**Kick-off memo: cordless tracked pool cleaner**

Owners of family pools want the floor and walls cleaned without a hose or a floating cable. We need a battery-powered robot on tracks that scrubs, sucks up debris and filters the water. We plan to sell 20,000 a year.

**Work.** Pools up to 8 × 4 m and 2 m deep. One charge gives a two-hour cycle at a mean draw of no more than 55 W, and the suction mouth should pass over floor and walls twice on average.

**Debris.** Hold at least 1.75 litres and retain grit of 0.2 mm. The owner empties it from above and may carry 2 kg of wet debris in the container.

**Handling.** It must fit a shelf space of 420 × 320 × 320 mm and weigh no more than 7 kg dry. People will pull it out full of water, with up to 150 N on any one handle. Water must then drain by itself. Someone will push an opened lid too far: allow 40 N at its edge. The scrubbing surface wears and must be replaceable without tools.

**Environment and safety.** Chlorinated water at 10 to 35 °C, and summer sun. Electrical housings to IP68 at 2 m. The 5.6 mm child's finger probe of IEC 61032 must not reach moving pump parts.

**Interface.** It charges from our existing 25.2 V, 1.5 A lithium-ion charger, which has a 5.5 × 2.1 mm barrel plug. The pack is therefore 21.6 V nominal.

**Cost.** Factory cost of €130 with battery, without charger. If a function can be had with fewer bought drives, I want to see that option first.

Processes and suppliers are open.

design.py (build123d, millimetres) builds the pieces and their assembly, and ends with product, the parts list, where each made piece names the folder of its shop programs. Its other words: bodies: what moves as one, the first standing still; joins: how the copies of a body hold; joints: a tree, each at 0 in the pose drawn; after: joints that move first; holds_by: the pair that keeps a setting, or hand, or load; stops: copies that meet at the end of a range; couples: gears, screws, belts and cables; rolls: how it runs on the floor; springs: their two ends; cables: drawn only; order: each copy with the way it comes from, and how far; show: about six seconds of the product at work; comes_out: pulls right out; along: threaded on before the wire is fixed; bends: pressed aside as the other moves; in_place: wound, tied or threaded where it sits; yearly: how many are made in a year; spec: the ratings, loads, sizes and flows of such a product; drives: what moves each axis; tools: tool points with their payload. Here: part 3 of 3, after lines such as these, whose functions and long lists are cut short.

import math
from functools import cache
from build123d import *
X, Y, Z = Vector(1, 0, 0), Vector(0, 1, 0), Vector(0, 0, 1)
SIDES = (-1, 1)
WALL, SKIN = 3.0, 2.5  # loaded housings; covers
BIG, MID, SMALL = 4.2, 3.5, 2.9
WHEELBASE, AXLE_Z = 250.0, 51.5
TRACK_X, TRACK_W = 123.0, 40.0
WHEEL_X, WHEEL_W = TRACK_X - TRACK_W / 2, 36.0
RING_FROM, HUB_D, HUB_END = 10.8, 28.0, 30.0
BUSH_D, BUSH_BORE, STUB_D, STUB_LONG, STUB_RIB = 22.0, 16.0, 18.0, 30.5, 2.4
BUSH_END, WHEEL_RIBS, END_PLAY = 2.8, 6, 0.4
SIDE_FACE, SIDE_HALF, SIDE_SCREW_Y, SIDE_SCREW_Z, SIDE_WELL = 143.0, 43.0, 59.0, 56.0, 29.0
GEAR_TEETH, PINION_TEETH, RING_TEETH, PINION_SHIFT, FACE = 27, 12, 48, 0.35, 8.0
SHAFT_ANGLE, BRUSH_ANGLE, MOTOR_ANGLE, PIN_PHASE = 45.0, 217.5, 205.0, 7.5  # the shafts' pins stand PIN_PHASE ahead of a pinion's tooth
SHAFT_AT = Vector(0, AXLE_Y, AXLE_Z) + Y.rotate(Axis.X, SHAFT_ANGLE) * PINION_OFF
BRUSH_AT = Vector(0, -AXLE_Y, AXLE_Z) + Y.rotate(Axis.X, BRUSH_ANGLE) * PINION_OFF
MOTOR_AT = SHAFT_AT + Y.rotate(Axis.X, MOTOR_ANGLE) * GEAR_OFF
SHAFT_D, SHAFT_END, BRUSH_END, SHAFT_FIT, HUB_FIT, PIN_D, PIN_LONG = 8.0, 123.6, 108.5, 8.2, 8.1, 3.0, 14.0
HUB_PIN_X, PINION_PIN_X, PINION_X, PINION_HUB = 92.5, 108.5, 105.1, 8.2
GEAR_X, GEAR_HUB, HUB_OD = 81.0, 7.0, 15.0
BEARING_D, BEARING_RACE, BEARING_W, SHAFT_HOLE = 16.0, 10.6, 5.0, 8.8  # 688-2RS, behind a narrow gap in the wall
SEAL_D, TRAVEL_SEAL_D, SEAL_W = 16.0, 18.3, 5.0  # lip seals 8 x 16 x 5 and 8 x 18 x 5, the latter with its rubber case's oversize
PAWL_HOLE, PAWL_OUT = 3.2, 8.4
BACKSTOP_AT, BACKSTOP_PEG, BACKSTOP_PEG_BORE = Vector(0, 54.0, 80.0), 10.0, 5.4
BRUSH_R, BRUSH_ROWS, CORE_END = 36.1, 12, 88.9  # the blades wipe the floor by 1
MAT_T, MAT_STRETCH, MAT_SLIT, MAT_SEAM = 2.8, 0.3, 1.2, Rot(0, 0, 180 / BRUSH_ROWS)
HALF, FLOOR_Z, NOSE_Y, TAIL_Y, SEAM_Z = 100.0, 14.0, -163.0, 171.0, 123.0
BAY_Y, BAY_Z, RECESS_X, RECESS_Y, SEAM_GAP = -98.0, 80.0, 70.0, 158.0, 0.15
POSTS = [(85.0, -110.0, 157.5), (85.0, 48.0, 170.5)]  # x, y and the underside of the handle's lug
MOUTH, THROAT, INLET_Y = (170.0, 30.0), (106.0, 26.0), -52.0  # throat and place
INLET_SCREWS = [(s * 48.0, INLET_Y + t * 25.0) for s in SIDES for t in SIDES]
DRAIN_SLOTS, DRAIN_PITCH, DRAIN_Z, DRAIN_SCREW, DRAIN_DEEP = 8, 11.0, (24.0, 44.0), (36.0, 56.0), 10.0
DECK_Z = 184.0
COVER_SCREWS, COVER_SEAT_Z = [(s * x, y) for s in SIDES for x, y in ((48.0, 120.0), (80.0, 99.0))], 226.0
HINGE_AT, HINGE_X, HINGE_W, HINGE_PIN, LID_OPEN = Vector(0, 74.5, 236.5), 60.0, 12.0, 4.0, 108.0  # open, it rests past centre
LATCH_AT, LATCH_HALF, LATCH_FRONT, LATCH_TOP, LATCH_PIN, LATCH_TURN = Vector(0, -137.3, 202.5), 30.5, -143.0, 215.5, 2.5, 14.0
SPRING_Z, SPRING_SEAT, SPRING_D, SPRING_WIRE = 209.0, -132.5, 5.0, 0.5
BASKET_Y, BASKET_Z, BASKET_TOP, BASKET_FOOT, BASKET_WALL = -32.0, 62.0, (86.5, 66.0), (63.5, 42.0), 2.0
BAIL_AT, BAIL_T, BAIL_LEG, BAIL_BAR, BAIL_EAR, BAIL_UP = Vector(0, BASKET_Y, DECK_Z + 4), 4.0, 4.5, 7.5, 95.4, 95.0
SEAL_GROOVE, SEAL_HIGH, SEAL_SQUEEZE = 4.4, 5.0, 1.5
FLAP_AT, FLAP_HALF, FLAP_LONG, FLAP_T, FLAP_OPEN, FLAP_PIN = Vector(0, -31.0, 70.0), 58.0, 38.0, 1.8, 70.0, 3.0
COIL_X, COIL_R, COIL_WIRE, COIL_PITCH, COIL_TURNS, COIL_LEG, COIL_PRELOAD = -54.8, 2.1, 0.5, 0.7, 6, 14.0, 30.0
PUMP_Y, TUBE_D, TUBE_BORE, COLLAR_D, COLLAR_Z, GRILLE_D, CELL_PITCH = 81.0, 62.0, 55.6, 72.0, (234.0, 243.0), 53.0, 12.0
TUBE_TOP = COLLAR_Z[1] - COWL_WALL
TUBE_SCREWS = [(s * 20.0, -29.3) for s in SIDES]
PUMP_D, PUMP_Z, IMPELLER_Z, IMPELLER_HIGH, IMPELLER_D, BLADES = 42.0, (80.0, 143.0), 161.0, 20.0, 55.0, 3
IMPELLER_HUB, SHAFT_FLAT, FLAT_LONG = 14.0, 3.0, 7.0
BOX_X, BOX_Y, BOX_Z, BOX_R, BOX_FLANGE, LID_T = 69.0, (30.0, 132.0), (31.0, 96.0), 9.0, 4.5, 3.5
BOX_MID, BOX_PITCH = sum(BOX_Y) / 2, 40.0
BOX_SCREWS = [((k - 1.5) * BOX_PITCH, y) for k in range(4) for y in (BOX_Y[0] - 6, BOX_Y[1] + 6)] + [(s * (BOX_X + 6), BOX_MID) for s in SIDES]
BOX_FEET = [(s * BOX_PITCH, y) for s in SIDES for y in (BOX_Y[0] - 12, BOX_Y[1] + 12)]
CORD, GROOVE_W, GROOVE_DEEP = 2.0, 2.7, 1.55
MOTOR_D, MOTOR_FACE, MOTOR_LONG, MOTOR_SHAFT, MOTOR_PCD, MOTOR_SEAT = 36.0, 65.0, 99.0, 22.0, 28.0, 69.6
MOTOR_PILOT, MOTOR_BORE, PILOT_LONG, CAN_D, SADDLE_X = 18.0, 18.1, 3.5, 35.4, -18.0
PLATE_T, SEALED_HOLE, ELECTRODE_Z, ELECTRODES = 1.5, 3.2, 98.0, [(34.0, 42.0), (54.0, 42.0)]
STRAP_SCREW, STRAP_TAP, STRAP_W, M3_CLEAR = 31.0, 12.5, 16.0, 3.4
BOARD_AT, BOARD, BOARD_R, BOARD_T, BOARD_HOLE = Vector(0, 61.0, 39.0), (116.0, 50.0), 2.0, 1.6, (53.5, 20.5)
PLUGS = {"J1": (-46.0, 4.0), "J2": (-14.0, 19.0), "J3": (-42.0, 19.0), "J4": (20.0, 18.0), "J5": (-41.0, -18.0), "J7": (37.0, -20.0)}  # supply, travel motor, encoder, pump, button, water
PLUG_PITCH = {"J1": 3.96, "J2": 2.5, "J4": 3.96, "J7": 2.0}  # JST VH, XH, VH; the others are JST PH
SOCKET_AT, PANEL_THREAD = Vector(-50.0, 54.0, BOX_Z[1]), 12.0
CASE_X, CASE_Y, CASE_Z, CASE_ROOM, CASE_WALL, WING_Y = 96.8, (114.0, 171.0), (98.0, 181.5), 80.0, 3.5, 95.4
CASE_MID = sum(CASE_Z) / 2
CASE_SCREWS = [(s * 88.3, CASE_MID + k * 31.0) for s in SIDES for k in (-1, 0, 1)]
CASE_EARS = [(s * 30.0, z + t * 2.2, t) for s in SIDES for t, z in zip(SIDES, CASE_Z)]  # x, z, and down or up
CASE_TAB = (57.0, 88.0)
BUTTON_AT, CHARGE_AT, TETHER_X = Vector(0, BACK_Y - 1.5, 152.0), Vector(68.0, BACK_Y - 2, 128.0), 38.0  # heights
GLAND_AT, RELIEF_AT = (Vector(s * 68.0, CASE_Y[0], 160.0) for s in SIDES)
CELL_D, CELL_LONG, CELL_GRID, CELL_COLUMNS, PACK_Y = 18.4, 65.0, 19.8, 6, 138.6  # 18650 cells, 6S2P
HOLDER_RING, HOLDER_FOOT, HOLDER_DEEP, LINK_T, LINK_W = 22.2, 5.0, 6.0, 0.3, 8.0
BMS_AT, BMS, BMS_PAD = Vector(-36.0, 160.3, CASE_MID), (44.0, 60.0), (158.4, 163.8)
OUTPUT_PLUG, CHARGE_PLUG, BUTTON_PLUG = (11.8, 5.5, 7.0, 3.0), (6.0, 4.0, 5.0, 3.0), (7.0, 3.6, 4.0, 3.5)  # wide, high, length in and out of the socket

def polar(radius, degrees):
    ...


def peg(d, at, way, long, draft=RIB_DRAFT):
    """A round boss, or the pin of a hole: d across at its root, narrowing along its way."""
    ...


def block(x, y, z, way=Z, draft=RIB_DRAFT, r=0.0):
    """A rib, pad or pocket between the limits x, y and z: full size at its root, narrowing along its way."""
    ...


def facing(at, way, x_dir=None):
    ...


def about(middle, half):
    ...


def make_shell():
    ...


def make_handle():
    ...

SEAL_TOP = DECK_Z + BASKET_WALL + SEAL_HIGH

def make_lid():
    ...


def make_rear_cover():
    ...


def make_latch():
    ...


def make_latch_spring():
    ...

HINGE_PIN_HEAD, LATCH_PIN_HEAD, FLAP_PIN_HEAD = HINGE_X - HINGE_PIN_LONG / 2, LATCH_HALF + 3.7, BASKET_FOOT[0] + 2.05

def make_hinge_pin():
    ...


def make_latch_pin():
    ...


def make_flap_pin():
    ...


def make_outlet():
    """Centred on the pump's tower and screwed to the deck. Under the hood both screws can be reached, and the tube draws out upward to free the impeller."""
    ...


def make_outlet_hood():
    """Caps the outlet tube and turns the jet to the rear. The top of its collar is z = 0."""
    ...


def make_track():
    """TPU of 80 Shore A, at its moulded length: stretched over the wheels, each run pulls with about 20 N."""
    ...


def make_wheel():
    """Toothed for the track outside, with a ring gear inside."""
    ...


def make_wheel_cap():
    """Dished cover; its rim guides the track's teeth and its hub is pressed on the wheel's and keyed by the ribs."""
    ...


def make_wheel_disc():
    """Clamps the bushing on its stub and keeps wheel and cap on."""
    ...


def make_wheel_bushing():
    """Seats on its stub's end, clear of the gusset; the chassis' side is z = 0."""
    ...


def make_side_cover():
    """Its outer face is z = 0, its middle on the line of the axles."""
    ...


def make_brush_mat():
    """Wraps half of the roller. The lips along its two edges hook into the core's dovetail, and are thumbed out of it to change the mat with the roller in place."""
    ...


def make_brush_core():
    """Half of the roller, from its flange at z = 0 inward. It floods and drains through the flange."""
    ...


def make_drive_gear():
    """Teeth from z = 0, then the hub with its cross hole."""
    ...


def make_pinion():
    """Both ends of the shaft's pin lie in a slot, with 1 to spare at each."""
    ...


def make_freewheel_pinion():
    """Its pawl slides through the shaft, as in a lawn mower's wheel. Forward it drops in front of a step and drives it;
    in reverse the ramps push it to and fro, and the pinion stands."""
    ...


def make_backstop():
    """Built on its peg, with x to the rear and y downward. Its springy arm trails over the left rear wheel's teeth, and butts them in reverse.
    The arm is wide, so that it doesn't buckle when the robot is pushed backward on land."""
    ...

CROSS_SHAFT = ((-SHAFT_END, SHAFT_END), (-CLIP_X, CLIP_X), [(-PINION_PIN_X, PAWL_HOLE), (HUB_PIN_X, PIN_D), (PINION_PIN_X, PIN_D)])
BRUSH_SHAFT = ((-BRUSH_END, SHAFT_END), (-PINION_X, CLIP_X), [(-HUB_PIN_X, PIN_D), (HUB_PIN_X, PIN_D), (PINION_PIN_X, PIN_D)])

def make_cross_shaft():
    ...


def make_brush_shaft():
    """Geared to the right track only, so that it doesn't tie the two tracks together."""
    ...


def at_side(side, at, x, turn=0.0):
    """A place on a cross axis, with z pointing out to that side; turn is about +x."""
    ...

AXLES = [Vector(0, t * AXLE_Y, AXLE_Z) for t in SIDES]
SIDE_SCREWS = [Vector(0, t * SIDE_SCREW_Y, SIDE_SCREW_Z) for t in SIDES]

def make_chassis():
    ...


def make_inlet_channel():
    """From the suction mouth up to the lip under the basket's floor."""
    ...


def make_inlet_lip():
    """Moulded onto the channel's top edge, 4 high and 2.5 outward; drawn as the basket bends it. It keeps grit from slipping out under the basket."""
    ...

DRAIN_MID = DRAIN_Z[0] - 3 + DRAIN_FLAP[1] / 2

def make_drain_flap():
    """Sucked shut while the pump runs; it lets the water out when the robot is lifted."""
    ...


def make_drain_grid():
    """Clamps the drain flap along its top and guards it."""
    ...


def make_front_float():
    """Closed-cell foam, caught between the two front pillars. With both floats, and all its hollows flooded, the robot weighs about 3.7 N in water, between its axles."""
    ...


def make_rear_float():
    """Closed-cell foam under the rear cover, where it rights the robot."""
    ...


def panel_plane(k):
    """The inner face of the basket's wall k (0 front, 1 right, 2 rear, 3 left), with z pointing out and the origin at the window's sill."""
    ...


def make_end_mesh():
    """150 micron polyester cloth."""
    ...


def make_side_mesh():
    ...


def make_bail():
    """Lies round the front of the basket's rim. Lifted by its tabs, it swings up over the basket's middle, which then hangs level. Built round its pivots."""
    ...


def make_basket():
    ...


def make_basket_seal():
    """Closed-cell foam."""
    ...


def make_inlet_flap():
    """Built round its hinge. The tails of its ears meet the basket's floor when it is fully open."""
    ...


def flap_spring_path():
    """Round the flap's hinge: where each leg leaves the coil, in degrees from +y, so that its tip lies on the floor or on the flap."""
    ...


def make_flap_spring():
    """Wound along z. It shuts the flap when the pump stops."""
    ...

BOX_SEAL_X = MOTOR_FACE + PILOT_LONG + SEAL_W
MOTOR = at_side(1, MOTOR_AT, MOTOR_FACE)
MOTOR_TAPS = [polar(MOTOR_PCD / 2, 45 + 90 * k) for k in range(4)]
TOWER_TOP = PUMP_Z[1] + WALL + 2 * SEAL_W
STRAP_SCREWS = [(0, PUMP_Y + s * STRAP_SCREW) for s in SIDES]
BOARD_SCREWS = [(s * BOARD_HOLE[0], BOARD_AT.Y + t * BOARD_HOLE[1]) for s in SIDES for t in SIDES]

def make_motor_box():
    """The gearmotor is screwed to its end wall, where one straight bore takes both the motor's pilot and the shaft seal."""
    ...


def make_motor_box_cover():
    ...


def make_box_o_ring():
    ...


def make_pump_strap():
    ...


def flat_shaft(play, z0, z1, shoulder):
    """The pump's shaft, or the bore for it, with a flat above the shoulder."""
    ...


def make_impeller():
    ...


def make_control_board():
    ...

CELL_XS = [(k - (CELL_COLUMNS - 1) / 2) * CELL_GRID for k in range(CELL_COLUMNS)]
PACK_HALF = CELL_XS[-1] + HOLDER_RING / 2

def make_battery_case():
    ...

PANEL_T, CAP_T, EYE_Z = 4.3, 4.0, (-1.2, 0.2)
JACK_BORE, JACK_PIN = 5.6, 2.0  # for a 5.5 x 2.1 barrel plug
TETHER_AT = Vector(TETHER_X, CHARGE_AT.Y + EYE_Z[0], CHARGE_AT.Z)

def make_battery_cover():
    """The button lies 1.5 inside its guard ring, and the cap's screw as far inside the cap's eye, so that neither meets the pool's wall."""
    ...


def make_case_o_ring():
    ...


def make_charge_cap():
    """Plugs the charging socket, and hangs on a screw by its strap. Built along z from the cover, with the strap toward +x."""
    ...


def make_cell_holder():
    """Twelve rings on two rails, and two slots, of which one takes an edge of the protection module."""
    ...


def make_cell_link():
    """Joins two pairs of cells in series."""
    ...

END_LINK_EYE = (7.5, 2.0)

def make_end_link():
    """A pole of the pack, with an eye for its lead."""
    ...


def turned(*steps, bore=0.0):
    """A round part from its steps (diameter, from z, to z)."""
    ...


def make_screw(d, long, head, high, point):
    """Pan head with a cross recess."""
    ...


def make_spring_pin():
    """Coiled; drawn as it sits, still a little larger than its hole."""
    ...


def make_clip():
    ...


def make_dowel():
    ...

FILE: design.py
@cache
def make_lip_seal(d):
    with BuildPart() as part:
        with BuildSketch(Plane.XZ):
            Polygon((SHAFT_D / 2 + 0.8, 0), (d / 2, 0), (d / 2, SEAL_W), (d / 2 - 1.2, SEAL_W), (d / 2 - 1.2, 1.4), (SHAFT_D / 2 + 1.6, 1.4),
                    (SHAFT_D / 2 + 1.4, SEAL_W - 0.6), (SHAFT_D / 2, SEAL_W - 0.6), (SHAFT_D / 2, SEAL_W - 2), align=None)
        revolve(axis=Axis.Z)
    return part.part


@cache
def make_outer_ring():
    """With the bearing's two seals, which lie a little below its faces."""
    with BuildPart() as part:
        add(turned((BEARING_D, 0, BEARING_W), bore=BEARING_RACE + 0.1))
        add([peg(BEARING_D - 2.6, (0, 0, z), way, 0.3, 0) for z, way in ((0, Z), (BEARING_W, -Z))], mode=Mode.SUBTRACT)
    return part.part


MOTOR_TAP_DEEP = 7.0


@cache
def make_gearmotor():
    """Its mounting face is z = 0: gearbox, motor and encoder lie behind it."""
    with BuildPart() as part:
        add(turned((MOTOR_PILOT - 0.04, 0, PILOT_LONG), (MOTOR_D, -34, 0), (CAN_D, 8 - MOTOR_LONG, -34), (30, -MOTOR_LONG, 8 - MOTOR_LONG)))
        chamfer(part.edges().group_by(Axis.Z)[-1], 0.5)
        add([peg(3, at, -Z, MOTOR_TAP_DEEP, 0) for at in MOTOR_TAPS] + [peg(SHAFT_D + 0.06, (0, 0, PILOT_LONG), -Z, PILOT_LONG + 14.1, 0)], mode=Mode.SUBTRACT)
    return part.part


MOTOR_PIN_X = 2 * GEAR_X + FACE - HUB_PIN_X


@cache
def make_gearmotor_shaft():
    with BuildPart() as part:
        add(turned((SHAFT_D, -14, MOTOR_SHAFT)))
        chamfer(part.edges().group_by(Axis.Z)[-1], 0.5)
        add(peg(PIN_D, (-5, 0, MOTOR_PIN_X - MOTOR_FACE), X, 10, 0), mode=Mode.SUBTRACT)
    return part.part


@cache
def make_pump_motor():
    with BuildPart() as part:
        add(turned((PUMP_D, *PUMP_Z), (13, PUMP_Z[1], PUMP_Z[1] + 2)))
        chamfer(part.edges().group_by(Axis.Z)[0], 1)
        add([peg(3, (0, s * STRAP_TAP, PUMP_Z[0]), Z, 6, 0) for s in SIDES] + [peg(SHAFT_D + 0.06, (0, 0, PUMP_Z[1] + 2), -Z, 52.1, 0)], mode=Mode.SUBTRACT)
    return part.part


PUMP_SHAFT_TOP = IMPELLER_Z + IMPELLER_HIGH - 0.05


@cache
def make_pump_shaft():
    with BuildPart() as part:
        add(flat_shaft(0, PUMP_Z[1] - 50, PUMP_SHAFT_TOP, IMPELLER_Z + IMPELLER_HIGH - FLAT_LONG))
        add(peg(4, (0, 0, PUMP_SHAFT_TOP), -Z, 11, 0), mode=Mode.SUBTRACT)
    return part.part


@cache
def make_nut(d, flats, high):
    with BuildPart() as part:
        with BuildSketch():
            RegularPolygon(flats / 2, 6, major_radius=False)
            Circle(d / 2, mode=Mode.SUBTRACT)
        extrude(amount=high)
    return part.part


TAG_T, TAG_LONG = 0.6, 12.0


@cache
def make_ring_terminal():
    """Its crimped barrel lies toward +x."""
    with BuildPart() as part:
        with BuildSketch():
            Circle(2.9)
            Rectangle(TAG_LONG, 3, align=(Align.MIN, Align.CENTER))
            Circle(SEALED_HOLE / 2, mode=Mode.SUBTRACT)
        extrude(amount=TAG_T)
        add(block((TAG_LONG - 5, TAG_LONG), about(0, 1.5), (TAG_T, 2.6), Z, 0))
    return part.part


@cache
def make_relief_valve():
    return turned((PANEL_THREAD, -8, 0), (17, 0, 3.5), (15, 3.5, 8)) - peg(8, (0, 0, -8), Z, 12, 0)


@cache
def make_gland():
    return turned((PANEL_THREAD, -8, 0), (17, 0, 3.5), (PANEL_THREAD, 3.5, 5.5), (16.7, 5.5, 18), (13, 18, 22), bore=5.5)


@cache
def make_socket():
    return turned((9, -14, -8), (PANEL_THREAD, -8, 0), (17, 0, 3), (PANEL_THREAD, 3, 12))


@cache
def make_plug():
    with BuildPart() as part:
        add(turned((16, 0, 12), (13, 12, 24), (9, 24, 30)))
        add(peg(PANEL_THREAD, (0, 0, 0), Z, 8.5, 0), mode=Mode.SUBTRACT)
    return part.part


def plug_body(size, grip=0.0):
    """A wire plug, or the room for it: its socket's mouth is z = 0, and a rib along one side keys it."""
    wide, high, deep, out = size
    with BuildPart() as part:
        with BuildSketch(Plane.XY.offset(-deep)):
            Rectangle(wide + grip, high + grip)
            with Locations((0, high / 2)):
                Rectangle(1.5, 1.2)
        extrude(amount=deep + out)
    return part.part


@cache
def make_wire_plug(size):
    return plug_body(size, 0.04)


BUTTON_DEEP = 13.0


@cache
def make_button():
    return turned((10, -BUTTON_DEEP, -9), (PANEL_THREAD, -9, 0), (18, 0, 1.2), (12, 1.2, 2)) - facing(Z * -BUTTON_DEEP, -Z, X) * plug_body(BUTTON_PLUG)


@cache
def make_charge_socket():
    with BuildPart() as part:
        add(turned((9, -15, -9), (PANEL_THREAD, -9, 0), (16, 0, 2)))
        add(peg(JACK_BORE, (0, 0, 2), -Z, 9.5, 0), mode=Mode.SUBTRACT)
        add(peg(JACK_PIN, (0, 0, -7.5), Z, 8.3, 0))
    return part.part


@cache
def make_cell():
    return turned((CELL_D, 0, CELL_LONG - 1.2), (6.6, CELL_LONG - 1.2, CELL_LONG))


def module_socket(side, size):
    """The mouth of a socket that lies on the protection module and opens to that side."""
    return facing((side * (BMS[0] / 2 - 3), 15, BOARD_T + size[1] / 2 + 1), X * side, Y * side)


MODULE_SOCKETS = [(-1, OUTPUT_PLUG), (1, CHARGE_PLUG)]


@cache
def make_protection_module():
    with BuildPart() as part:
        with BuildSketch():
            RectangleRounded(*BMS, 1.5)
        extrude(amount=BOARD_T)
        add(block(about(0, BMS[0] / 2 - 7), (6 - BMS[1] / 2, 5), (BOARD_T, BOARD_T + 2.5), Z, 0))
        for side, (wide, high, deep, _) in MODULE_SOCKETS:
            add(module_socket(side, (wide, high)) * block(about(0, wide / 2 + 1), (-high / 2 - 1, high / 2 + 1.4), (-deep - 1.5, 0), Z, 0))
        add([module_socket(side, size) * plug_body(size) for side, size in MODULE_SOCKETS], mode=Mode.SUBTRACT)
    return part.part


# ---------------------------------------------------------------- assembly

def on_pin(place, z, reach=PIN_LONG / 2):
    """A cross pin through a hub that stands at place."""
    return place * facing((-reach, 0, z), X)


SHAFTS = [(SHAFT_AT, SHAFT_ANGLE + PIN_PHASE), (BRUSH_AT, BRUSH_ANGLE + PIN_PHASE)]
MOTOR_TURN = MOTOR_ANGLE - PIN_PHASE
PUMP, BASKET, MODULE_PLACE = Pos(0, PUMP_Y, 0), Pos(0, BASKET_Y, 0), facing(BMS_AT, Y, X)
GEARS = [at_side(-1, MOTOR_AT, -GEAR_X - FACE, MOTOR_TURN), at_side(1, SHAFT_AT, GEAR_X, SHAFTS[0][1])]
CORES = [at_side(-s, BRUSH_AT, -CORE_END, SHAFTS[1][1]) for s in SIDES]
WHEELS = [at_side(s, at, WHEEL_X) for s in SIDES for at in AXLES]  # left front, left rear, right front, right rear
SHAFT_ENDS = [(s, at, abs(x)) for (at, _), (_, clips, _) in zip(SHAFTS, (CROSS_SHAFT, BRUSH_SHAFT)) for s, x in zip(SIDES, clips)]
TAGS = [facing((*at, BOX_Z[1] - WALL), -Z, Y) for at in ELECTRODES]
PACK_Z = about(CASE_MID, CELL_LONG / 2)
BACK = facing((0, RECESS_Y, DRAIN_MID), Y, -X)
COIL = at_side(1, FLAP_AT, COIL_X)

if __name__ == "__main__":
    big, mid, small = make_screw(BIG, 19, 8, 3.5, 3.4), make_screw(MID, 13, 6.6, 2.9, 2.8), make_screw(SMALL, 9.5, 5.5, 2.4, 2.3)
    m3, m4, washer = make_screw(3, 6, 5.6, 2.4, 0.4), make_screw(4, 10, 8, 3.1, 0.5), turned((9, 0, 0.8), bore=4.3)
    sealing, panel_nut, inner_ring = make_screw(3, 10, 5.6, 2.4, 0.4), make_nut(PANEL_THREAD, 15, 3), turned((BEARING_RACE, 0, BEARING_W), bore=SHAFT_D)
    assembly = Compound(children=[
        Pos() * make_chassis(),  # Chassis-1
        Pos(0, INLET_Y) * make_inlet_channel(),  # Inlet channel-1
        Pos(0, INLET_Y) * make_inlet_lip(),  # Inlet lip-1
        *[facing((*at, FLOOR_Z - SKIN), -Z) * mid for at in INLET_SCREWS],  # Inlet screw
        BACK * make_drain_flap(),  # Drain flap-1
        BACK * make_drain_grid(),  # Drain grid-1
        *[facing((s * DRAIN_SCREW[0], RECESS_Y + DRAIN_DEEP + SKIN, DRAIN_SCREW[1]), Y) * mid for s in SIDES],  # Drain screw
        Pos() * make_front_float(),  # Front float-1

        Pos() * make_shell(),  # Shell-1
        Pos() * make_handle(),  # Handle-1
        *[facing((s * x, y, z - SKIN - WALL), -Z) * big for x, y, z in POSTS for s in SIDES],  # Body screw
        Pos() * make_rear_float(),  # Rear float-1
        Pos() * make_rear_cover(),  # Rear cover-1
        *[facing((*at, COVER_SEAT_Z - SKIN), -Z) * mid for at in COVER_SCREWS],  # Cover screw
        Pos() * make_lid(),  # Lid-1
        *[at_side(-s, HINGE_AT, -HINGE_PIN_HEAD) * make_hinge_pin() for s in SIDES],  # Hinge pin
        Pos() * make_latch(),  # Latch-1
        at_side(1, LATCH_AT, LATCH_PIN_HEAD) * make_latch_pin(),  # Latch pin-1
        facing((0, LATCH_FRONT + SKIN, SPRING_Z), Y) * make_latch_spring(),  # Latch spring-1

        BASKET * make_basket(),  # Basket-1
        *[BASKET * panel_plane(k)[0].location * make_end_mesh() for k in (0, 2)],  # End mesh
        *[BASKET * panel_plane(k)[0].location * make_side_mesh() for k in (1, 3)],  # Side mesh
        BASKET * Pos(0, 0, SEAL_TOP - SEAL_HIGH) * make_basket_seal(),  # Basket seal-1
        Pos(BAIL_AT) * make_bail(),  # Bail-1
        Pos(FLAP_AT) * make_inlet_flap(),  # Inlet flap-1
        at_side(1, FLAP_AT, FLAP_PIN_HEAD) * make_flap_pin(),  # Flap pin-1
        COIL * make_flap_spring(),  # Flap spring-1

        Pos() * make_motor_box(),  # Motor box-1
        Pos() * make_motor_box_cover(),  # Motor box cover-1
        Pos(0, BOX_MID, BOX_Z[0] - GROOVE_DEEP / 2) * make_box_o_ring(),  # Box O-ring-1
        *[facing((*at, BOX_Z[0] - LID_T), -Z) * mid for at in BOX_SCREWS],  # Box screw
        *[facing((*at, FLOOR_Z), -Z) * mid for at in BOX_FEET],  # Foot screw
        at_side(1, MOTOR_AT, BOX_SEAL_X - SEAL_W) * make_lip_seal(TRAVEL_SEAL_D),  # Travel seal-1
        *[PUMP * Pos(0, 0, TOWER_TOP - k * SEAL_W) * make_lip_seal(SEAL_D) for k in (2, 1)],  # Lip seal
        MOTOR * make_gearmotor(),  # Gearmotor-1
        at_side(1, MOTOR_AT, MOTOR_FACE, MOTOR_TURN) * make_gearmotor_shaft(),  # Gearmotor shaft-1
        *[MOTOR * Pos(at + Z * (MOTOR_SEAT - MOTOR_FACE)) * sealing for at in MOTOR_TAPS],  # Sealing screw
        *[Pos(*at, ELECTRODE_Z) * sealing for at in ELECTRODES],  # Electrode
        *[place * make_ring_terminal() for place in TAGS],  # Ring terminal
        *[place * Pos(0, 0, TAG_T) * make_nut(3, 5.5, 2.4) for place in TAGS],  # Electrode nut
        PUMP * make_pump_motor(),  # Pump motor-1
        PUMP * make_pump_shaft(),  # Pump shaft-1
        PUMP * Pos(0, 0, PUMP_Z[0] - PLATE_T) * make_pump_strap(),  # Pump strap-1
        *[facing((0, PUMP_Y + s * STRAP_TAP, PUMP_Z[0] - PLATE_T), -Z) * m3 for s in SIDES],  # Motor screw
        *[facing((*at, PUMP_Z[0] - PLATE_T), -Z) * mid for at in STRAP_SCREWS],  # Bracket screw
        PUMP * Pos(0, 0, IMPELLER_Z) * make_impeller(),  # Impeller-1
        PUMP * Pos(0, 0, IMPELLER_Z + IMPELLER_HIGH) * washer,  # Impeller washer-1
        PUMP * Pos(0, 0, IMPELLER_Z + IMPELLER_HIGH + 0.8) * m4,  # Impeller screw-1
        PUMP * make_outlet(),  # Outlet-1
        *[PUMP * Pos(*at, DECK_Z + SKIN) * small for at in TUBE_SCREWS],  # Outlet screw
        PUMP * Pos(0, 0, COLLAR_Z[1]) * make_outlet_hood(),  # Outlet hood-1
        PUMP * Pos(0, 0, COLLAR_Z[1]) * small,  # Hood screw-1
        Pos(BOARD_AT) * make_control_board(),  # Control board-1
        *[Pos(*at, BOARD_AT.Z + BOARD_T) * small for at in BOARD_SCREWS],  # Board screw
        Pos(SOCKET_AT) * make_socket(),  # Supply socket-1
        Pos(SOCKET_AT + Z * 3.5) * make_plug(),  # Supply plug-1
        facing(SOCKET_AT - Z * WALL, -Z) * panel_nut,  # Panel nut-1

        Pos() * make_battery_case(),  # Battery case-1
        Pos() * make_battery_cover(),  # Battery cover-1

        facing((0, CASE_Y[1] + GROOVE_DEEP / 2, CASE_MID), Y, X) * make_case_o_ring(),  # Case O-ring-1
        *[facing((x, CASE_Y[1] + LID_T, z), Y) * mid for x, z in CASE_SCREWS],  # Case screw
        *[facing((x, CASE_Y[1] + LID_T, z), Y) * small for x, z, _ in CASE_EARS],  # Ear screw
        *[facing((s * CASE_TAB[0], CASE_Y[1], CASE_TAB[1]), Y) * mid for s in SIDES],  # Tab screw
        *[facing((x, PACK_Y + t * CELL_GRID / 2, PACK_Z[1 - k % 2]), Z if k % 2 else -Z) * make_cell() for k, x in enumerate(CELL_XS) for t in SIDES],  # Cell
        *[facing((0, PACK_Y, z + s * HOLDER_FOOT), -s * Z, -s * X) * make_cell_holder() for s, z in zip(SIDES, PACK_Z)],  # Cell holder
        *[Pos(x + CELL_GRID / 2, PACK_Y, PACK_Z[1] if k % 2 else PACK_Z[0] - LINK_T) * make_cell_link() for k, x in enumerate(CELL_XS[:-1])],  # Cell link
        *[facing((s * CELL_XS[-1], PACK_Y, PACK_Z[1]), Z, s * X) * make_end_link() for s in SIDES],  # End link
        MODULE_PLACE * make_protection_module(),  # Protection module-1
        MODULE_PLACE * module_socket(-1, OUTPUT_PLUG) * make_wire_plug(OUTPUT_PLUG),  # Output plug-1
        MODULE_PLACE * module_socket(1, CHARGE_PLUG) * make_wire_plug(CHARGE_PLUG),  # Charge plug-1
        facing(BUTTON_AT - Y * BUTTON_DEEP, -Y, X) * make_wire_plug(BUTTON_PLUG),  # Button plug-1
        facing(BUTTON_AT, Y, X) * make_button(),  # Start button-1
        facing(CHARGE_AT, Y) * make_charge_socket(),  # Charging socket-1
        *[facing(at - Y * PANEL_T, -Y) * panel_nut for at in (BUTTON_AT, CHARGE_AT)],  # Panel nut
        facing(CHARGE_AT, Y, -X) * make_charge_cap(),  # Charge cap-1
        facing(TETHER_AT + Y * (EYE_Z[1] - EYE_Z[0]), Y) * small,  # Cap screw-1
        facing(GLAND_AT, -Y) * make_gland(),  # Cable gland-1
        facing(RELIEF_AT, -Y) * make_relief_valve(),  # Relief valve-1
        *[facing(at + Y * CASE_WALL, Y) * panel_nut for at in (GLAND_AT, RELIEF_AT)],  # Gland nut

        at_side(1, SHAFT_AT, 0, SHAFTS[0][1]) * make_cross_shaft(),  # Cross shaft-1
        at_side(1, BRUSH_AT, 0, SHAFTS[1][1]) * make_brush_shaft(),  # Brush shaft-1
        *[at_side(s, at, HALF) * make_outer_ring() for s, at, _ in SHAFT_ENDS],  # Bearing outer ring
        *[at_side(s, at, HALF) * inner_ring for s, at, _ in SHAFT_ENDS],  # Bearing inner ring
        *[place * make_drive_gear() for place in GEARS],  # Drive gear
        *[on_pin(place, HUB_PIN_X - GEAR_X) * make_spring_pin() for place in GEARS],  # Hub pin
        at_side(-1, SHAFT_AT, PINION_X, SHAFT_ANGLE) * make_freewheel_pinion(),  # Freewheel pinion-1
        on_pin(at_side(-1, SHAFT_AT, PINION_PIN_X, SHAFTS[0][1]), 0, PAWL_OUT) * make_dowel(),  # Freewheel pawl-1
        at_side(-1, BACKSTOP_AT, HALF) * make_backstop(),  # Backstop-1
        *[at_side(1, at, PINION_X, turn - PIN_PHASE) * make_pinion() for at, turn in SHAFTS],  # Pinion
        *[on_pin(at_side(1, at, PINION_PIN_X, turn), 0) * make_spring_pin() for at, turn in SHAFTS],  # Pinion pin
        *[at_side(s, at, x + 0.02) * make_clip() for s, at, x in SHAFT_ENDS],  # Shaft clip
        *[place * make_brush_core() for place in CORES],  # Brush core
        *[on_pin(place, CORE_END - HUB_PIN_X) * make_spring_pin() for place in CORES],  # Hub pin
        *[place * MAT_SEAM * make_brush_mat() for place in CORES],  # Brush mat

        *[place * Pos(0, 0, HALF - WHEEL_X) * make_wheel_bushing() for place in WHEELS],  # Wheel bushing
        *[place * make_wheel() for place in WHEELS],  # Wheel
        *[place * make_wheel_cap() for place in WHEELS],  # Wheel cap
        *[place * make_wheel_disc() for place in WHEELS],  # Wheel disc
        *[place * Pos(0, 0, HALF + STUB_LONG + BUSH_END + SKIN - WHEEL_X) * big for place in WHEELS],  # Wheel screw
        *[at_side(1, (s * TRACK_X, 0, AXLE_Z), 0) * make_track() for s in SIDES],  # Track
        *[at_side(s, (0, 0, AXLE_Z), SIDE_FACE, 90 - 90 * s) * make_side_cover() for s in SIDES],  # Side cover
        *[at_side(s, at, SIDE_FACE - SIDE_WELL + SKIN) * mid for s in SIDES for at in SIDE_SCREWS],  # Side screw
    ])


# ---------------------------------------------------------------- product

def copies(name, *numbers):
    return [f"{name}-{n}" for n in numbers]


def every(name, count):
    return copies(name, *range(1, count + 1))


def put(names, way=None, travel=0):
    step = {"put": [names] if isinstance(names, str) else names}
    return {**step, "from": way, "travel": travel} if way else step


def made(material, finish, *names, **more):
    return {name: {"folder": name.lower().replace(" ", "_"), "material": material, "finish": finish, **more} for name in names}


def bought(what, *names, **more):
    return {name: {"bought": what, **more} for name in names}


def thread(male, d, pitch, start, end):
    return {"male": male, "d": d, "pitch": pitch, "from": start, "to": end}


def hinge(name, at, axis=X, on="frame", **more):
    return {"name": name, "type": "hinge", "on": on, "moves": name, "at": at, "axis": axis, **more}


def lead(d, finish, *through):
    return {"d": d, "finish": finish + " plastic", "through": [["frame", Vector(at), Vector(way)] for at, way in through]}


STAINLESS = {"material": "stainless steel 316", "finish": "stainless steel"}
GEARMOTOR = "DC gear motor 36 mm, 24 V 0.7 A, 27:1, 150 rpm, 0.6 N m, with ball bearings and Hall encoder"
PUMP_MOTOR = "brushless motor 42 mm, 24 V 35 W, 2800 rpm, with ball bearings and built-in commutation"
WHEEL_NAMES = ["left front wheel", "left rear wheel", "right front wheel", "right rear wheel"]
WHEEL_SIDES = [X * s for s in SIDES for _ in AXLES]
SPRING_TIPS = [(COIL * Pos(polar(COIL_R, a) + polar(COIL_LEG, a + 90 * s) + Z * COIL_PITCH * (a - flap_spring_path()[0]) / 360)).position for s, a in zip(SIDES, flap_spring_path())]


POLES = list(zip(SIDES, ("red", "black")))
MOTOR_BACK, GLAND_IN = MOTOR_AT + X * (MOTOR_FACE - MOTOR_LONG), GLAND_AT + Y * 8
BMS_LEFT, BMS_RIGHT = (BMS_AT + Vector(s * (BMS[0] / 2 - 3), BOARD_T) for s in SIDES)
OUTPUT_END, CHARGE_END = ((MODULE_PLACE * module_socket(side, size) * Pos(0, 0, size[3])).position for side, size in MODULE_SOCKETS)
BUTTON_END = BUTTON_AT - Y * (BUTTON_DEEP + BUTTON_PLUG[3] / 2) - X * BUTTON_PLUG[0] / 2


def on_board(plug, pin=0):
    """Where a lead leaves a plug of the control board: pin is -1 for the first of two, 1 for the second."""
    return BOARD_AT + Vector(*PLUGS[plug], BOARD_T) + X * pin * PLUG_PITCH.get(plug, 0) / 2


def balance_lead(k):
    """From link k along the pack, between the holder's rails, and round its left end to the protection module."""
    up, lane = 1 if k % 2 else -1, PACK_Y + 9.5 + k // 2 * 1.3
    link = Vector(CELL_XS[k] + CELL_GRID / 2, lane, CASE_MID + up * (CELL_LONG / 2 + LINK_T))
    run = link.Z + up * 2.2
    tap = BMS_LEFT + Z * (9 + up * 6 - up * (k // 2) * 2.2)
    return lead(0.9, "white", (link, (-1, 0, up * 0.6)), ((link.X - 8, lane, run), -X), ((-PACK_HALF + 1, lane, run), -X),
                ((-PACK_HALF - 6 + k // 2 * 1.3, lane + 2, run - up * 8), Z * -up), ((-PACK_HALF - 2, tap.Y + 1, tap.Z), (0.6, 1, 0)), (tap, (1, -0.6, 0)))


product = {
    "name": "Cordless tracked pool cleaner",
    "yearly": 20000,
    "pieces": {
        **made("ASA", "#333335 plastic", "Chassis", "Drain grid"),
        **made("ASA", "#48484b plastic", "Shell", "Wheel cap"),
        **made("ASA", "#5c5c5f plastic", "Handle", "Rear cover"),
        **made("PC-ABS V0", "#7c7c7e plastic", "Battery case"),  # case and cover in a UV-stabilised grade
        **made("PC-ABS V0", "#b4b4b2 plastic", "Battery cover"),
        **made("ASA", "#b4b4b2 plastic", "Side cover"),
        **made("ASA", "#f4e800 plastic", "Outlet", "Outlet hood"),
        **made("PC", "clear", "Lid"),
        **made("acetal (POM)", "#d9d4d4 plastic", "Latch"),
        **made("acetal (POM)", "white plastic", "Drive gear", "Pinion", "Freewheel pinion", "Wheel bushing"),
        **made("acetal (POM)", "white plastic", "Backstop", flexible=True),
        **made("acetal (POM)", "black plastic", "Wheel disc"),
        **made("PP", "#1e1e20 plastic", "Basket", "Inlet channel", "Brush core"),
        **made("PP", "#48484b plastic", "Inlet flap"),
        **made("PP-GF30", "black plastic", "Wheel", "Motor box", "Motor box cover", "Impeller", "Bail"),
        **made("PC-ABS V0", "black plastic", "Cell holder"),
        **made("TPU", "#1c1c1d rubber", "Track"),
        **made("TPE", "#9a9494 rubber", "Brush mat"),
        **made("TPE", "black rubber", "Charge cap", "Inlet lip"),
        **made("foam", "black foam", "Basket seal", "Front float", "Rear float"),
        **made("rubber EPDM", "black rubber", "Drain flap"),
        **made("fabric", "#8c8c8c fabric", "End mesh", "Side mesh"),
        **made("stainless steel 316", "stainless steel", "Cross shaft", "Brush shaft", "Hinge pin", "Latch pin", "Flap pin"),
        **made("stainless spring steel 316", "stainless steel", "Latch spring"),
        **made("stainless spring steel 316", "stainless steel", "Flap spring", flexible=True),
        **made("galvanised steel DX51D", "zinc steel", "Pump strap"),
        **made("nickel silver", "nickel", "Cell link", "End link"),
        **made("FR4", "green", "Control board"),
        **bought("TAPPING 4.2x19", "Body screw", "Wheel screw", **STAINLESS),
        **bought("TAPPING 3.5x13", "Inlet screw", "Drain screw", "Cover screw", "Box screw", "Foot screw", "Bracket screw", "Case screw", "Tab screw", "Side screw", **STAINLESS),
        **bought("TAPPING 2.9x9.5", "Hood screw", "Outlet screw", "Board screw", "Ear screw", "Cap screw", **STAINLESS),
        **bought("ISO7045 M3x6", "Motor screw"),  # these and the impeller's screw come with a locking patch
        **bought("ISO7045 M4x10", "Impeller screw", **STAINLESS),
        **bought("ISO7089 M4", "Impeller washer", **STAINLESS),
        **bought("self-sealing pan head screw M3x10 with an EPDM O-ring under its head", "Sealing screw", "Electrode", threads=[thread(True, 3, 0.5, Z * 0, Z * -10)], **STAINLESS),
        **bought("ISO4032 M3", "Electrode nut", **STAINLESS),
        **bought("crimp ring terminal M3, tinned", "Ring terminal", material="copper", finish="tin", grams=0.4),
        **bought("coiled spring pin ISO 8750 3x14", "Hub pin", "Pinion pin", **STAINLESS),
        **bought("ISO2338 3x14", "Freewheel pawl", **STAINLESS),
        **bought("DIN6799 6", "Shaft clip", **STAINLESS),
        **bought("sealed stainless ball bearing 688-2RS, 8x16x5, with waterproof grease", "Bearing outer ring", "Bearing inner ring", **STAINLESS),
        **bought("lip seal 8x16x5 FKM, stainless garter spring", "Lip seal", material="rubber FKM", finish="brown rubber", grams=1.5),
        **bought("lip seal 8x18x5 FKM, stainless garter spring", "Travel seal", material="rubber FKM", finish="brown rubber", grams=2),
        **bought("O-ring 146x2 EPDM", "Box O-ring", material="rubber EPDM", finish="black rubber", grams=2),
        **bought("O-ring 149x2 EPDM", "Case O-ring", material="rubber EPDM", finish="black rubber", grams=2),
        **bought(GEARMOTOR, "Gearmotor", material="steel", finish="zinc steel", grams=420, threads=[thread(False, 3, 0.5, at, at - Z * MOTOR_TAP_DEEP) for at in MOTOR_TAPS]),
        **bought(GEARMOTOR, "Gearmotor shaft", grams=16, **STAINLESS),
        **bought(PUMP_MOTOR, "Pump motor", material="steel", finish="black paint", grams=420, threads=[thread(False, 3, 0.5, (0, s * STRAP_TAP, PUMP_Z[0]), (0, s * STRAP_TAP, PUMP_Z[0] + 6)) for s in SIDES]),
        **bought(PUMP_MOTOR, "Pump shaft", grams=33, threads=[thread(False, 4, 0.7, Z * PUMP_SHAFT_TOP, Z * (PUMP_SHAFT_TOP - 11))], **STAINLESS),
        **bought("lithium-ion cell 18650, 3.6 V 3.5 Ah, steel can with insulating ring", "Cell", material="steel DC01", finish="nickel", grams=48),
        **bought("6S lithium-ion protection module (BMS) 21.6 V 10 A with balancer, fuse, thermistor, a blocking diode at the charging input, and keyed sockets", "Protection module", material="FR4", finish="green", grams=14),
        **bought("keyed wire plug, 3 poles, 3.96 pitch, 10 A", "Output plug", material="PA6", finish="white plastic", grams=1),
        **bought("keyed wire plug, 2 poles, 2.5 pitch, 3 A", "Charge plug", material="PA6", finish="white plastic", grams=0.3),
        **bought("keyed wire plug, 4 poles, 1.5 pitch, 1 A", "Button plug", material="PA6", finish="white plastic", grams=0.3),
        # Button, sockets, valve and gland each come with a sealing ring under the flange, which is drawn as one with it
        **bought("sealed push button switch M12, IP68, with red and green LED ring and a plug-in back", "Start button", finish="#606062 plastic", material="PC", grams=8, threads=[thread(True, PANEL_THREAD, 1, Z * 0, Z * -9)]),
        **bought("sealed DC charging socket 5.5x2.1, M12, IP68, 30 V 3 A", "Charging socket", finish="black plastic", material="PA6", grams=6, threads=[thread(True, PANEL_THREAD, 1, Z * 0, Z * -9)]),
        **bought("M12 panel socket, Y-coded, 4 poles of 6 A and 4 for signals, IP68, 50 V", "Supply socket", finish="black plastic", material="PA6", grams=9,
                 threads=[thread(True, PANEL_THREAD, 1, Z * 0, Z * -8), thread(True, PANEL_THREAD, 1, Z * 3, Z * 12)]),
        **bought("M12 cable plug, Y-coded, 4 poles of 6 A and 4 for signals, IP68, 50 V", "Supply plug", finish="black plastic", material="PA6", grams=12, threads=[thread(False, PANEL_THREAD, 1, Z * 0, Z * 8.5)]),
        **bought("panel nut M12x1", "Panel nut", finish="nickel", material="brass", grams=2, threads=[thread(False, PANEL_THREAD, 1, Z * 0, Z * 3)]),
        **bought("GLAND M12", "Cable gland", finish="black plastic"),
        **bought("pressure relief valve M12x1.5 for battery housings, IP68, opens at 0.3 bar", "Relief valve", finish="black plastic", material="PA6", grams=4, threads=[thread(True, PANEL_THREAD, 1.5, Z * 0, Z * -8)]),
        **bought("gland nut M12x1.5", "Gland nut", finish="black plastic", material="PA6", grams=1, threads=[thread(False, PANEL_THREAD, 1.5, Z * 0, Z * 3)]),
    },
    "bodies": {
        "frame": ["Chassis-1"],
        "travel motor": ["Gearmotor shaft-1", "Drive gear-1", "Hub pin-1"],
        "cross shaft": ["Cross shaft-1", "Drive gear-2", "Hub pin-2", "Pinion-1", "Pinion pin-1", "Freewheel pinion-1", "Freewheel pawl-1", *every("Shaft clip", 2), *every("Bearing inner ring", 2)],
        "brush": ["Brush shaft-1", "Pinion-2", "Pinion pin-2", *every("Brush core", 2), *every("Brush mat", 2)] + [f"{name}-{n}" for name in ("Hub pin", "Shaft clip", "Bearing inner ring") for n in (3, 4)],
        **{name: [f"Wheel-{n}", f"Wheel cap-{n}"] for n, name in enumerate(WHEEL_NAMES, 1)},
        "impeller": ["Pump shaft-1", "Impeller-1", "Impeller washer-1", "Impeller screw-1"],
        "lid": ["Lid-1", "Latch pin-1", "Latch spring-1"],
        "latch": ["Latch-1"],
        "basket": ["Basket-1", *every("End mesh", 2), *every("Side mesh", 2), "Basket seal-1", "Flap pin-1", "Flap spring-1"],
        "bail": ["Bail-1"],
        "inlet flap": ["Inlet flap-1"],
    },
    "joins": [
        *[[name, "Chassis-1", "press"] for name in every("Bearing outer ring", 4)],
        *[[name, "Motor box-1", "press"] for name in every("Lip seal", 2) + ["Travel seal-1"]],
        ["Output plug-1", "Protection module-1", "press"], ["Charge plug-1", "Protection module-1", "press"], ["Button plug-1", "Start button-1", "press"],
        *[[name, "Rear cover-1", "press"] for name in every("Hinge pin", 2)],
        ["Latch pin-1", "Lid-1", "press"], ["Flap pin-1", "Basket-1", "press"], ["Basket seal-1", "Basket-1", "press"], ["Charge cap-1", "Charging socket-1", "press"],
        *[[name, "Basket-1", "overmould"] for name in every("End mesh", 2) + every("Side mesh", 2)],
        ["Inlet lip-1", "Inlet channel-1", "overmould"],
        *[[f"Wheel cap-{n}", f"Wheel-{n}", "press"] for n in range(1, 5)],
        *[[f"Hub pin-{n}", name, "press"] for n, name in enumerate(("Gearmotor shaft-1", "Cross shaft-1", "Brush shaft-1", "Brush shaft-1"), 1)],
        ["Pinion pin-1", "Cross shaft-1", "press"], ["Pinion pin-2", "Brush shaft-1", "press"],
        *[[f"Shaft clip-{n}", "Cross shaft-1" if n < 3 else "Brush shaft-1", "snap"] for n in range(1, 5)],
        # resistance spot welds
        *[[f"Cell link-{k + 1}", f"Cell-{2 * k + n}", "weld"] for k in range(CELL_COLUMNS - 1) for n in range(1, 5)],
        *[[f"End link-{k + 1}", f"Cell-{2 * k * (CELL_COLUMNS - 1) + n}", "weld"] for k in (0, 1) for n in (1, 2)],
    ],
    "joints": [
        hinge("travel motor", MOTOR_AT + X * MOTOR_FACE, -X),
        hinge("cross shaft", SHAFT_AT),
        *[hinge(name, place.position + way * HUB_END / 2) for name, place, way in zip(WHEEL_NAMES, WHEELS, WHEEL_SIDES)],
        hinge("brush", BRUSH_AT),
        hinge("impeller", (0, PUMP_Y, PUMP_Z[1]), Z),
        hinge("lid", HINGE_AT, -X, range=[0, LID_OPEN], after={"latch": LATCH_TURN}, holds_by="hand"),
        hinge("latch", LATCH_AT, -X, on="lid", range=[0, LATCH_TURN]),
        {"name": "basket", "type": "slide", "on": "frame", "moves": "basket", "at": (0, BASKET_Y, DECK_Z), "axis": Z, "range": [0, 130],
         "comes_out": True, "holds_by": "hand", "after": {"latch": LATCH_TURN, "lid": LID_OPEN}},
        hinge("bail", BAIL_AT, -X, on="basket", range=[0, BAIL_UP], after={"latch": LATCH_TURN, "lid": LID_OPEN}),
        hinge("inlet flap", FLAP_AT, -X, on="basket", range=[0, FLAP_OPEN], holds_by="load"),
    ],
    "stops": [{"joint": "inlet flap", "at": at, "between": ["Inlet flap-1", "Basket-1"]} for at in (0, FLAP_OPEN)]
             + [{"joint": "bail", "at": at, "between": ["Bail-1", "Basket-1"]} for at in (0, BAIL_UP)]
             + [{"joint": "latch", "at": at, "between": ["Latch-1", "Lid-1"]} for at in (0, LATCH_TURN)]
             + [{"joint": "basket", "at": 0, "between": ["Basket-1", "Shell-1"]}, {"joint": "lid", "at": 0, "between": ["Lid-1", "Shell-1"]}, {"joint": "lid", "at": LID_OPEN, "between": ["Lid-1", "Rear cover-1"]}],
    "couples": [
        {"follows": "cross shaft", "drive": "travel motor", "ratio": 1, "between": ["Drive gear-2", "Drive gear-1"]},
        {"follows": "left rear wheel", "drive": "cross shaft", "ratio": PINION_TEETH / RING_TEETH, "between": ["Wheel-2", "Freewheel pinion-1"]},
        {"follows": "right rear wheel", "drive": "cross shaft", "ratio": PINION_TEETH / RING_TEETH, "between": ["Wheel-4", "Pinion-1"]},
        {"follows": "left front wheel", "drive": "left rear wheel", "between": ["Wheel-1", "Wheel-2"], "belt": "Track-1"},
        {"follows": "right front wheel", "drive": "right rear wheel", "between": ["Wheel-3", "Wheel-4"], "belt": "Track-2"},
        {"follows": "brush", "drive": "right front wheel", "ratio": RING_TEETH / PINION_TEETH, "between": ["Pinion-2", "Wheel-3"]},
    ],
    "bends": [["Backstop-1", "Wheel-2"]],
    "drives": [  # speeds at the pack's 21.6 V, peaks at the limits of current
        {"joint": "travel motor", "by": ["Gearmotor-1", "Gearmotor shaft-1"], "rated": 0.6, "peak": 1.4, "speed": 810},
        {"joint": "impeller", "by": ["Pump motor-1", "Pump shaft-1"], "rated": 0.11, "peak": 0.18, "speed": 15120},
    ],
    "tools": [{"on": "Basket-1", "at": (0, BASKET_Y, BASKET_Z + 40), "payload_kg": 2}],
    "springs": [
        {"copy": "Latch spring-1", "from": ["lid", (0, SPRING_SEAT, SPRING_Z)], "to": ["latch", (0, LATCH_FRONT + SKIN, SPRING_Z)]},
        {"copy": "Flap spring-1", "from": ["basket", SPRING_TIPS[0]], "to": ["inlet flap", SPRING_TIPS[1]]},
    ],
    # Rails: pack 21.6 V (25.2 V full), 7.0 Ah, cut off at 10 A by the protection module and fused at 5 A (F1); 3.3 V, 50 mA from U1; charger 25.2 V, 1.5 A.
    # Travel motor 0.7 A at most in use, limited to 1.5 A: bridge U3, plug J2. Its Hall encoder: 3.3 V through Q2, and two inputs of U2, plug J3.
    # Pump 1.8 A, cut off above 3 A: switch Q1 with shunt R2, plug J4. Tilt sensor U4: on the board.
    # The button starts and stops both motors, and shows the charge: U2, plug J5, four cores of the link cable. A fifth tells U2 that the charger is plugged in, and two feed J1.
    # Water sensor: two electrodes, plug J7. No motor runs while they are dry, or on the charger. There is no brake or fan.
    "cables": [
        # pack: poles and balance taps, soldered to the module before it goes into the case
        lead(1.8, "black", ((CELL_XS[0] - END_LINK_EYE[0], PACK_Y, PACK_Z[1] + LINK_T), (-1, 0, 0.3)), ((-69, PACK_Y + 9, 173), Y), ((-66, 161.5, 167), (0.6, 1, -0.7)), (BMS_LEFT + Z * 22, (1, -0.8, -0.3))),
        lead(1.8, "red", ((CELL_XS[-1] + END_LINK_EYE[0], PACK_Y, PACK_Z[1] + LINK_T), (1, 0, 0.3)), ((71, PACK_Y + 12, 174), Y), ((58, 165.5, 174), -X), ((0, 165.5, 174), -X),
             ((-15, 166.5, 168), (-0.4, 0, -1)), (BMS_RIGHT + Z * 22, (0, -1, -0.6))),
        *[balance_lead(k) for k in range(CELL_COLUMNS - 1)],
        # battery block: output and charger signal, plugged in the open case; charging socket and button, with loops, so that the cover comes 60 away plugged in
        *[lead(d, colour, (OUTPUT_END + Z * 4 * k, -X), ((-71 - 2 * k, 156, OUTPUT_END.Z + 4 * k), -Y), ((-70 - 2 * k, 140, 143 + 2 * k), (0, -0.6, 1)), (GLAND_IN + Vector(-1.6 * k, 0, -1.3), -Y))
          for k, d, colour in ((-1, 1.8, "red"), (0, 1.0, "yellow"), (1, 1.8, "black"))],
        *[lead(1.5, colour, (CHARGE_AT + Vector(s * 1.2, -15, 0), -Y), ((69 + s * 1.2, 138, 124), -Y), ((70 + s * 1.2, 128, 133), Z), ((70 + s * 1.2, 138, 142), Y), ((69 + s * 1.2, 156, 142), Y),
               ((56, 166 + s * 1.2, 140), -X), ((26, 166 + s * 1.2, 138), -X), (CHARGE_END + Z * s * 1.25, -X)) for s, colour in POLES],
        lead(2.4, "grey", (BUTTON_END, -X), ((-22, 168.5, 152), -X), ((-62, 168.5, 150), -X), ((-76.5, 156, 134), (0, -0.4, -1)), ((-76.5, 142, 114), -Y), ((-76.5, 131, 130), Z),
             ((-74, 136, 152), (0.3, 0, 1)), (GLAND_IN + Z * 1.3, -Y)),
        # link cable, seven cores
        lead(5.5, "black", (GLAND_IN, -Y), (GLAND_AT - Y * 23, -Y), (SOCKET_AT + Z * 33.5, -Z)),
        # motor block: supply, button, travel motor, encoder, pump, electrodes; each has a loop, so that the cover comes 60 away with the board plugged in
        *[lead(1.8, colour, (SOCKET_AT + Vector(s * 1.5, 2, -14), -Z), ((-39, 57 - s * 1.2, 71), X), ((-12, 60 - s * 1.2, 71), X), ((-4, 62 - s * 1.2, 63), -Z),
               ((-12, 65 - s * 1.2, 55), -X), ((-35, 65 - s * 1.2, 55), -X), (on_board("J1", s), -Z)) for s, colour in POLES],
        lead(2.4, "grey", (SOCKET_AT + Vector(0, -2, -14), -Z), ((-39, 50, 71), X), ((-12, 47, 71), X), ((-3, 45, 62), -Z), ((-12, 43, 53), -X), ((-30, 43, 53), -X), (on_board("J5"), -Z)),
        *[lead(1.4, colour, (on_board("J2", s), Z), ((-28, 84 + s, 68), -X), ((-52 - s, 97, 66), Y), (MOTOR_BACK + Vector(0, s * 2, 9), X)) for s, colour in POLES],
        lead(2.4, "grey", (on_board("J3"), Z), ((-42, 78, 64), Z), ((-51, 78, 74), -X), ((-61, 88, 74), Y), ((-59, 103, 64), (0.2, 0.5, -1)), (MOTOR_BACK, X)),
        *[lead(1.6, colour, (on_board("J4", s), Z), ((20 + s * 1.5, 68, 56), -Y), ((19 + s * 1.5, 48, 56), -Y), ((18 + s * 1.5, 40.5, 63.5), Z),
               ((16 + s * 1.5, 48, 71), Y), ((14 + s * 1.5, 72, 71), Y), ((14 + s * 1.5, PUMP_Y, PUMP_Z[0]), Z)) for s, colour in POLES],
        *[lead(1.2, "blue", (on_board("J7", s), Z), ((39 + s * 2, 52, 57), Y), ((42 + s * 3, 70, 59), Y), ((44 + s * 5, 82, 74), Z), ((44 + s * 9, 68, 89), -Y), ((place * Pos(TAG_LONG, 0, 1.5)).position, -Y))
          for s, place in zip(SIDES, TAGS)],
    ],
    "rolls": {"along": -Y, "wheels": [[name, f"Wheel-{n}"] for n, name in enumerate(WHEEL_NAMES, 1)], "driven_by": "right rear wheel"},
    "spec": {"size": [290, 360, 290], "grams": 6000, "volts": 21.6, "watts": 55, "run_hours": 2, "ip": 68,
             "loads": [{"on": "Handle-1", "newtons": 150, "way": Z, "at": at} for at in ((0, -166, 180), (0, 153, 278))]  # lifted out full of water, by either grip
                      + [{"joint": "lid", "newtons": 40}],  # the open lid pushed back, with twice the force that tips the robot
             "flows": [{"of": "water", "bar": 0.05, "in": (0, INLET_Y, FLOOR_Z + 3), "out": (CELL_PITCH, PUMP_Y + CELL_PITCH, TUBE_TOP - 8), "open": {"inlet flap": FLAP_OPEN}}]},
    "order": [
        {"group": "pump", "steps": [put(["Pump motor-1", "Pump shaft-1"]), put("Pump strap-1", -Z, 10), put(every("Motor screw", 2), -Z, 10)]},
        {"group": "box cover", "steps": [put("Motor box cover-1"), put("Box O-ring-1", Z, 15), put("Control board-1", Z, 10), put(every("Board screw", 4), Z, 12)]},
        {"group": "motor block", "steps": [
            put("Motor box-1"), put("Lip seal-1", Z, 15), put("Lip seal-2", Z, 10), put("Supply socket-1", Z, 20), put("Panel nut-1", -Z, 70),
            put(every("Electrode", 2), Z, 15), put(every("Ring terminal", 2), -Z, 70), put(every("Electrode nut", 2), -Z, 70),
            put("@pump", -Z, 155), put(every("Bracket screw", 2), -Z, 65),
            {"put": ["Gearmotor-1", "Gearmotor shaft-1"], "path": [X * -23, Z * -50]}, put(every("Sealing screw", 4), X, 20), put("Travel seal-1", X, 22),
            put("@box cover", -Z, 20), put(every("Box screw", len(BOX_SCREWS)), -Z, 20),
            put("Drive gear-1", X, 20), put("Hub pin-1", -Y.rotate(Axis.X, MOTOR_TURN), 40),
            put("Impeller-1", Z, 25), put("Impeller washer-1", Z, 5), put("Impeller screw-1", Z, 15)]},
        {"group": "pack", "steps": [put("Cell holder-1"), put(every("Cell", 2 * CELL_COLUMNS), Z, 10), put("Protection module-1", Z, 70), put("Cell holder-2", Z, 10),
                                    put(copies("Cell link", 1, 3, 5), -Z, 10), put(copies("Cell link", 2, 4) + every("End link", 2), Z, 10)]},
        {"group": "battery cover", "steps": [
            put("Battery cover-1"), put(["Start button-1", "Charging socket-1"], Y, 20), put(copies("Panel nut", 2, 3), -Y, 20), put("Charge cap-1", Y, 10), put("Cap screw-1", Y, 15),
            put("Case O-ring-1", -Y, 20), put("Button plug-1", -Y, 10)]},
        {"group": "battery block", "steps": [
            put("Battery case-1"), put(["Cable gland-1", "Relief valve-1"], -Y, 25), put(every("Gland nut", 2), Y, 60), put("@pack", Y, 60),
            *[{"put": [name], "path": [X * s * 8, Y * 15]} for s, name in zip(SIDES, ("Output plug-1", "Charge plug-1"))],
            put("@battery cover", Y, 20), put(every("Case screw", 6) + every("Ear screw", 4), Y, 15)]},
        {"group": "basket", "steps": [put("Basket-1"), *[put(f"{'Side' if k % 2 else 'End'} mesh-{k // 2 + 1}", Y.rotate(Axis.Z, 90 * k), 8) for k in range(4)], put("Inlet flap-1", Z, 135), put("Flap spring-1", Z, 135), put("Flap pin-1", X, 135), put("Basket seal-1", Z, 10), put("Bail-1", Z, 15)]},
        {"group": "lid", "steps": [put("Rear cover-1"), {"put": ["Lid-1"], "path": [Z * 40]},
                                   *[{"put": [f"Hinge pin-{n}"], "path": [X * -s * HINGE_X, Z * 20]} for n, s in enumerate(SIDES, 1)]]},
        {"group": "top", "steps": [put("Shell-1"), put("Handle-1", Z, 80), put("@basket", Z, 230), put("Rear float-1", Z, 110), put("@lid", Z, 100), put(every("Cover screw", 4), -Z, 130),
                                   put("Latch spring-1", Z, 15), put("Latch-1", -Y, 40), put("Latch pin-1", X, 75)]},
        {"group": "inlet", "steps": [put("Inlet channel-1"), put("Inlet lip-1", Z, 10)]},
        put("Chassis-1"), put("@inlet", -Z, 55), put(every("Inlet screw", 4), -Z, 15),
        put("Drain flap-1", Y, 20), put("Drain grid-1", Y, 20), put(every("Drain screw", 2), Y, 15),
        *[put([f"Bearing outer ring-{n}", f"Bearing inner ring-{n}"], X * s, 40) for n, (s, _, _) in enumerate(SHAFT_ENDS, 1)],
        put("Drive gear-2", Z, 90), put("Cross shaft-1", X, 2 * SHAFT_END), put(["Hub pin-2", "Pinion pin-1", "Freewheel pawl-1"], Y.rotate(Axis.X, SHAFTS[0][1]), 18),
        put("Freewheel pinion-1", -X, 25), put("Pinion-1", X, 25), put(every("Shaft clip", 2), -Y, 14),
        {"put": ["@motor block"], "path": [Y * -10, Z * 160]}, put(every("Foot screw", 4), -Z, 15),
        put("@battery block", Y, 85), put(every("Tab screw", 2), Y, 15), put("Supply plug-1", Z, 70), put("Front float-1", Z, 80),
        put("@top", Z, 200), put(every("Body screw", 4), -Z, 170),
        put("Outlet-1", Z, 180), put(every("Outlet screw", 2), Z, 75), put("Outlet hood-1", Z, 15), put("Hood screw-1", Z, 25),
        put("Brush core-1", -Y, 60), put("Brush core-2", -Y, 60), put("Brush shaft-1", X, 2 * SHAFT_END), put(["Hub pin-3", "Hub pin-4", "Pinion pin-2"], Y.rotate(Axis.X, SHAFTS[1][1]), 18),
        put("Pinion-2", X, 25), put(copies("Shaft clip", 3, 4), -Y, 14), *[{"put": [name], "in_place": "wound"} for name in every("Brush mat", 2)],
        *[step for s, numbers in zip(SIDES, ((1, 2), (3, 4))) for step in (
            put(copies("Wheel bushing", *numbers), X * s, 40), put(copies("Wheel", *numbers), X * s, 40), *([put("Backstop-1", -X, 45)] if s < 0 else []), put(f"Track-{numbers[1] // 2}", X * s, 45),
            put(copies("Wheel cap", *numbers), X * s, 20), put(copies("Wheel disc", *numbers), X * s, 15), put(copies("Wheel screw", *numbers), X * s, 30),
            put(f"Side cover-{numbers[1] // 2}", X * s, 50), put(copies("Side screw", *numbers), X * s, 45))],
    ],
    "show": [
        {"move": {"impeller": 1080, "inlet flap": FLAP_OPEN}, "seconds": 0.7},
        {"move": {"travel motor": 2160, "impeller": 8640}, "seconds": 3, "steady": True},
        {"move": {"inlet flap": 0, "latch": LATCH_TURN}, "seconds": 0.4},
        {"move": {"lid": LID_OPEN}, "seconds": 0.9},
        {"move": {"bail": 90}, "seconds": 0.5},
        {"move": {"basket": 125}, "seconds": 0.9},
    ],
}
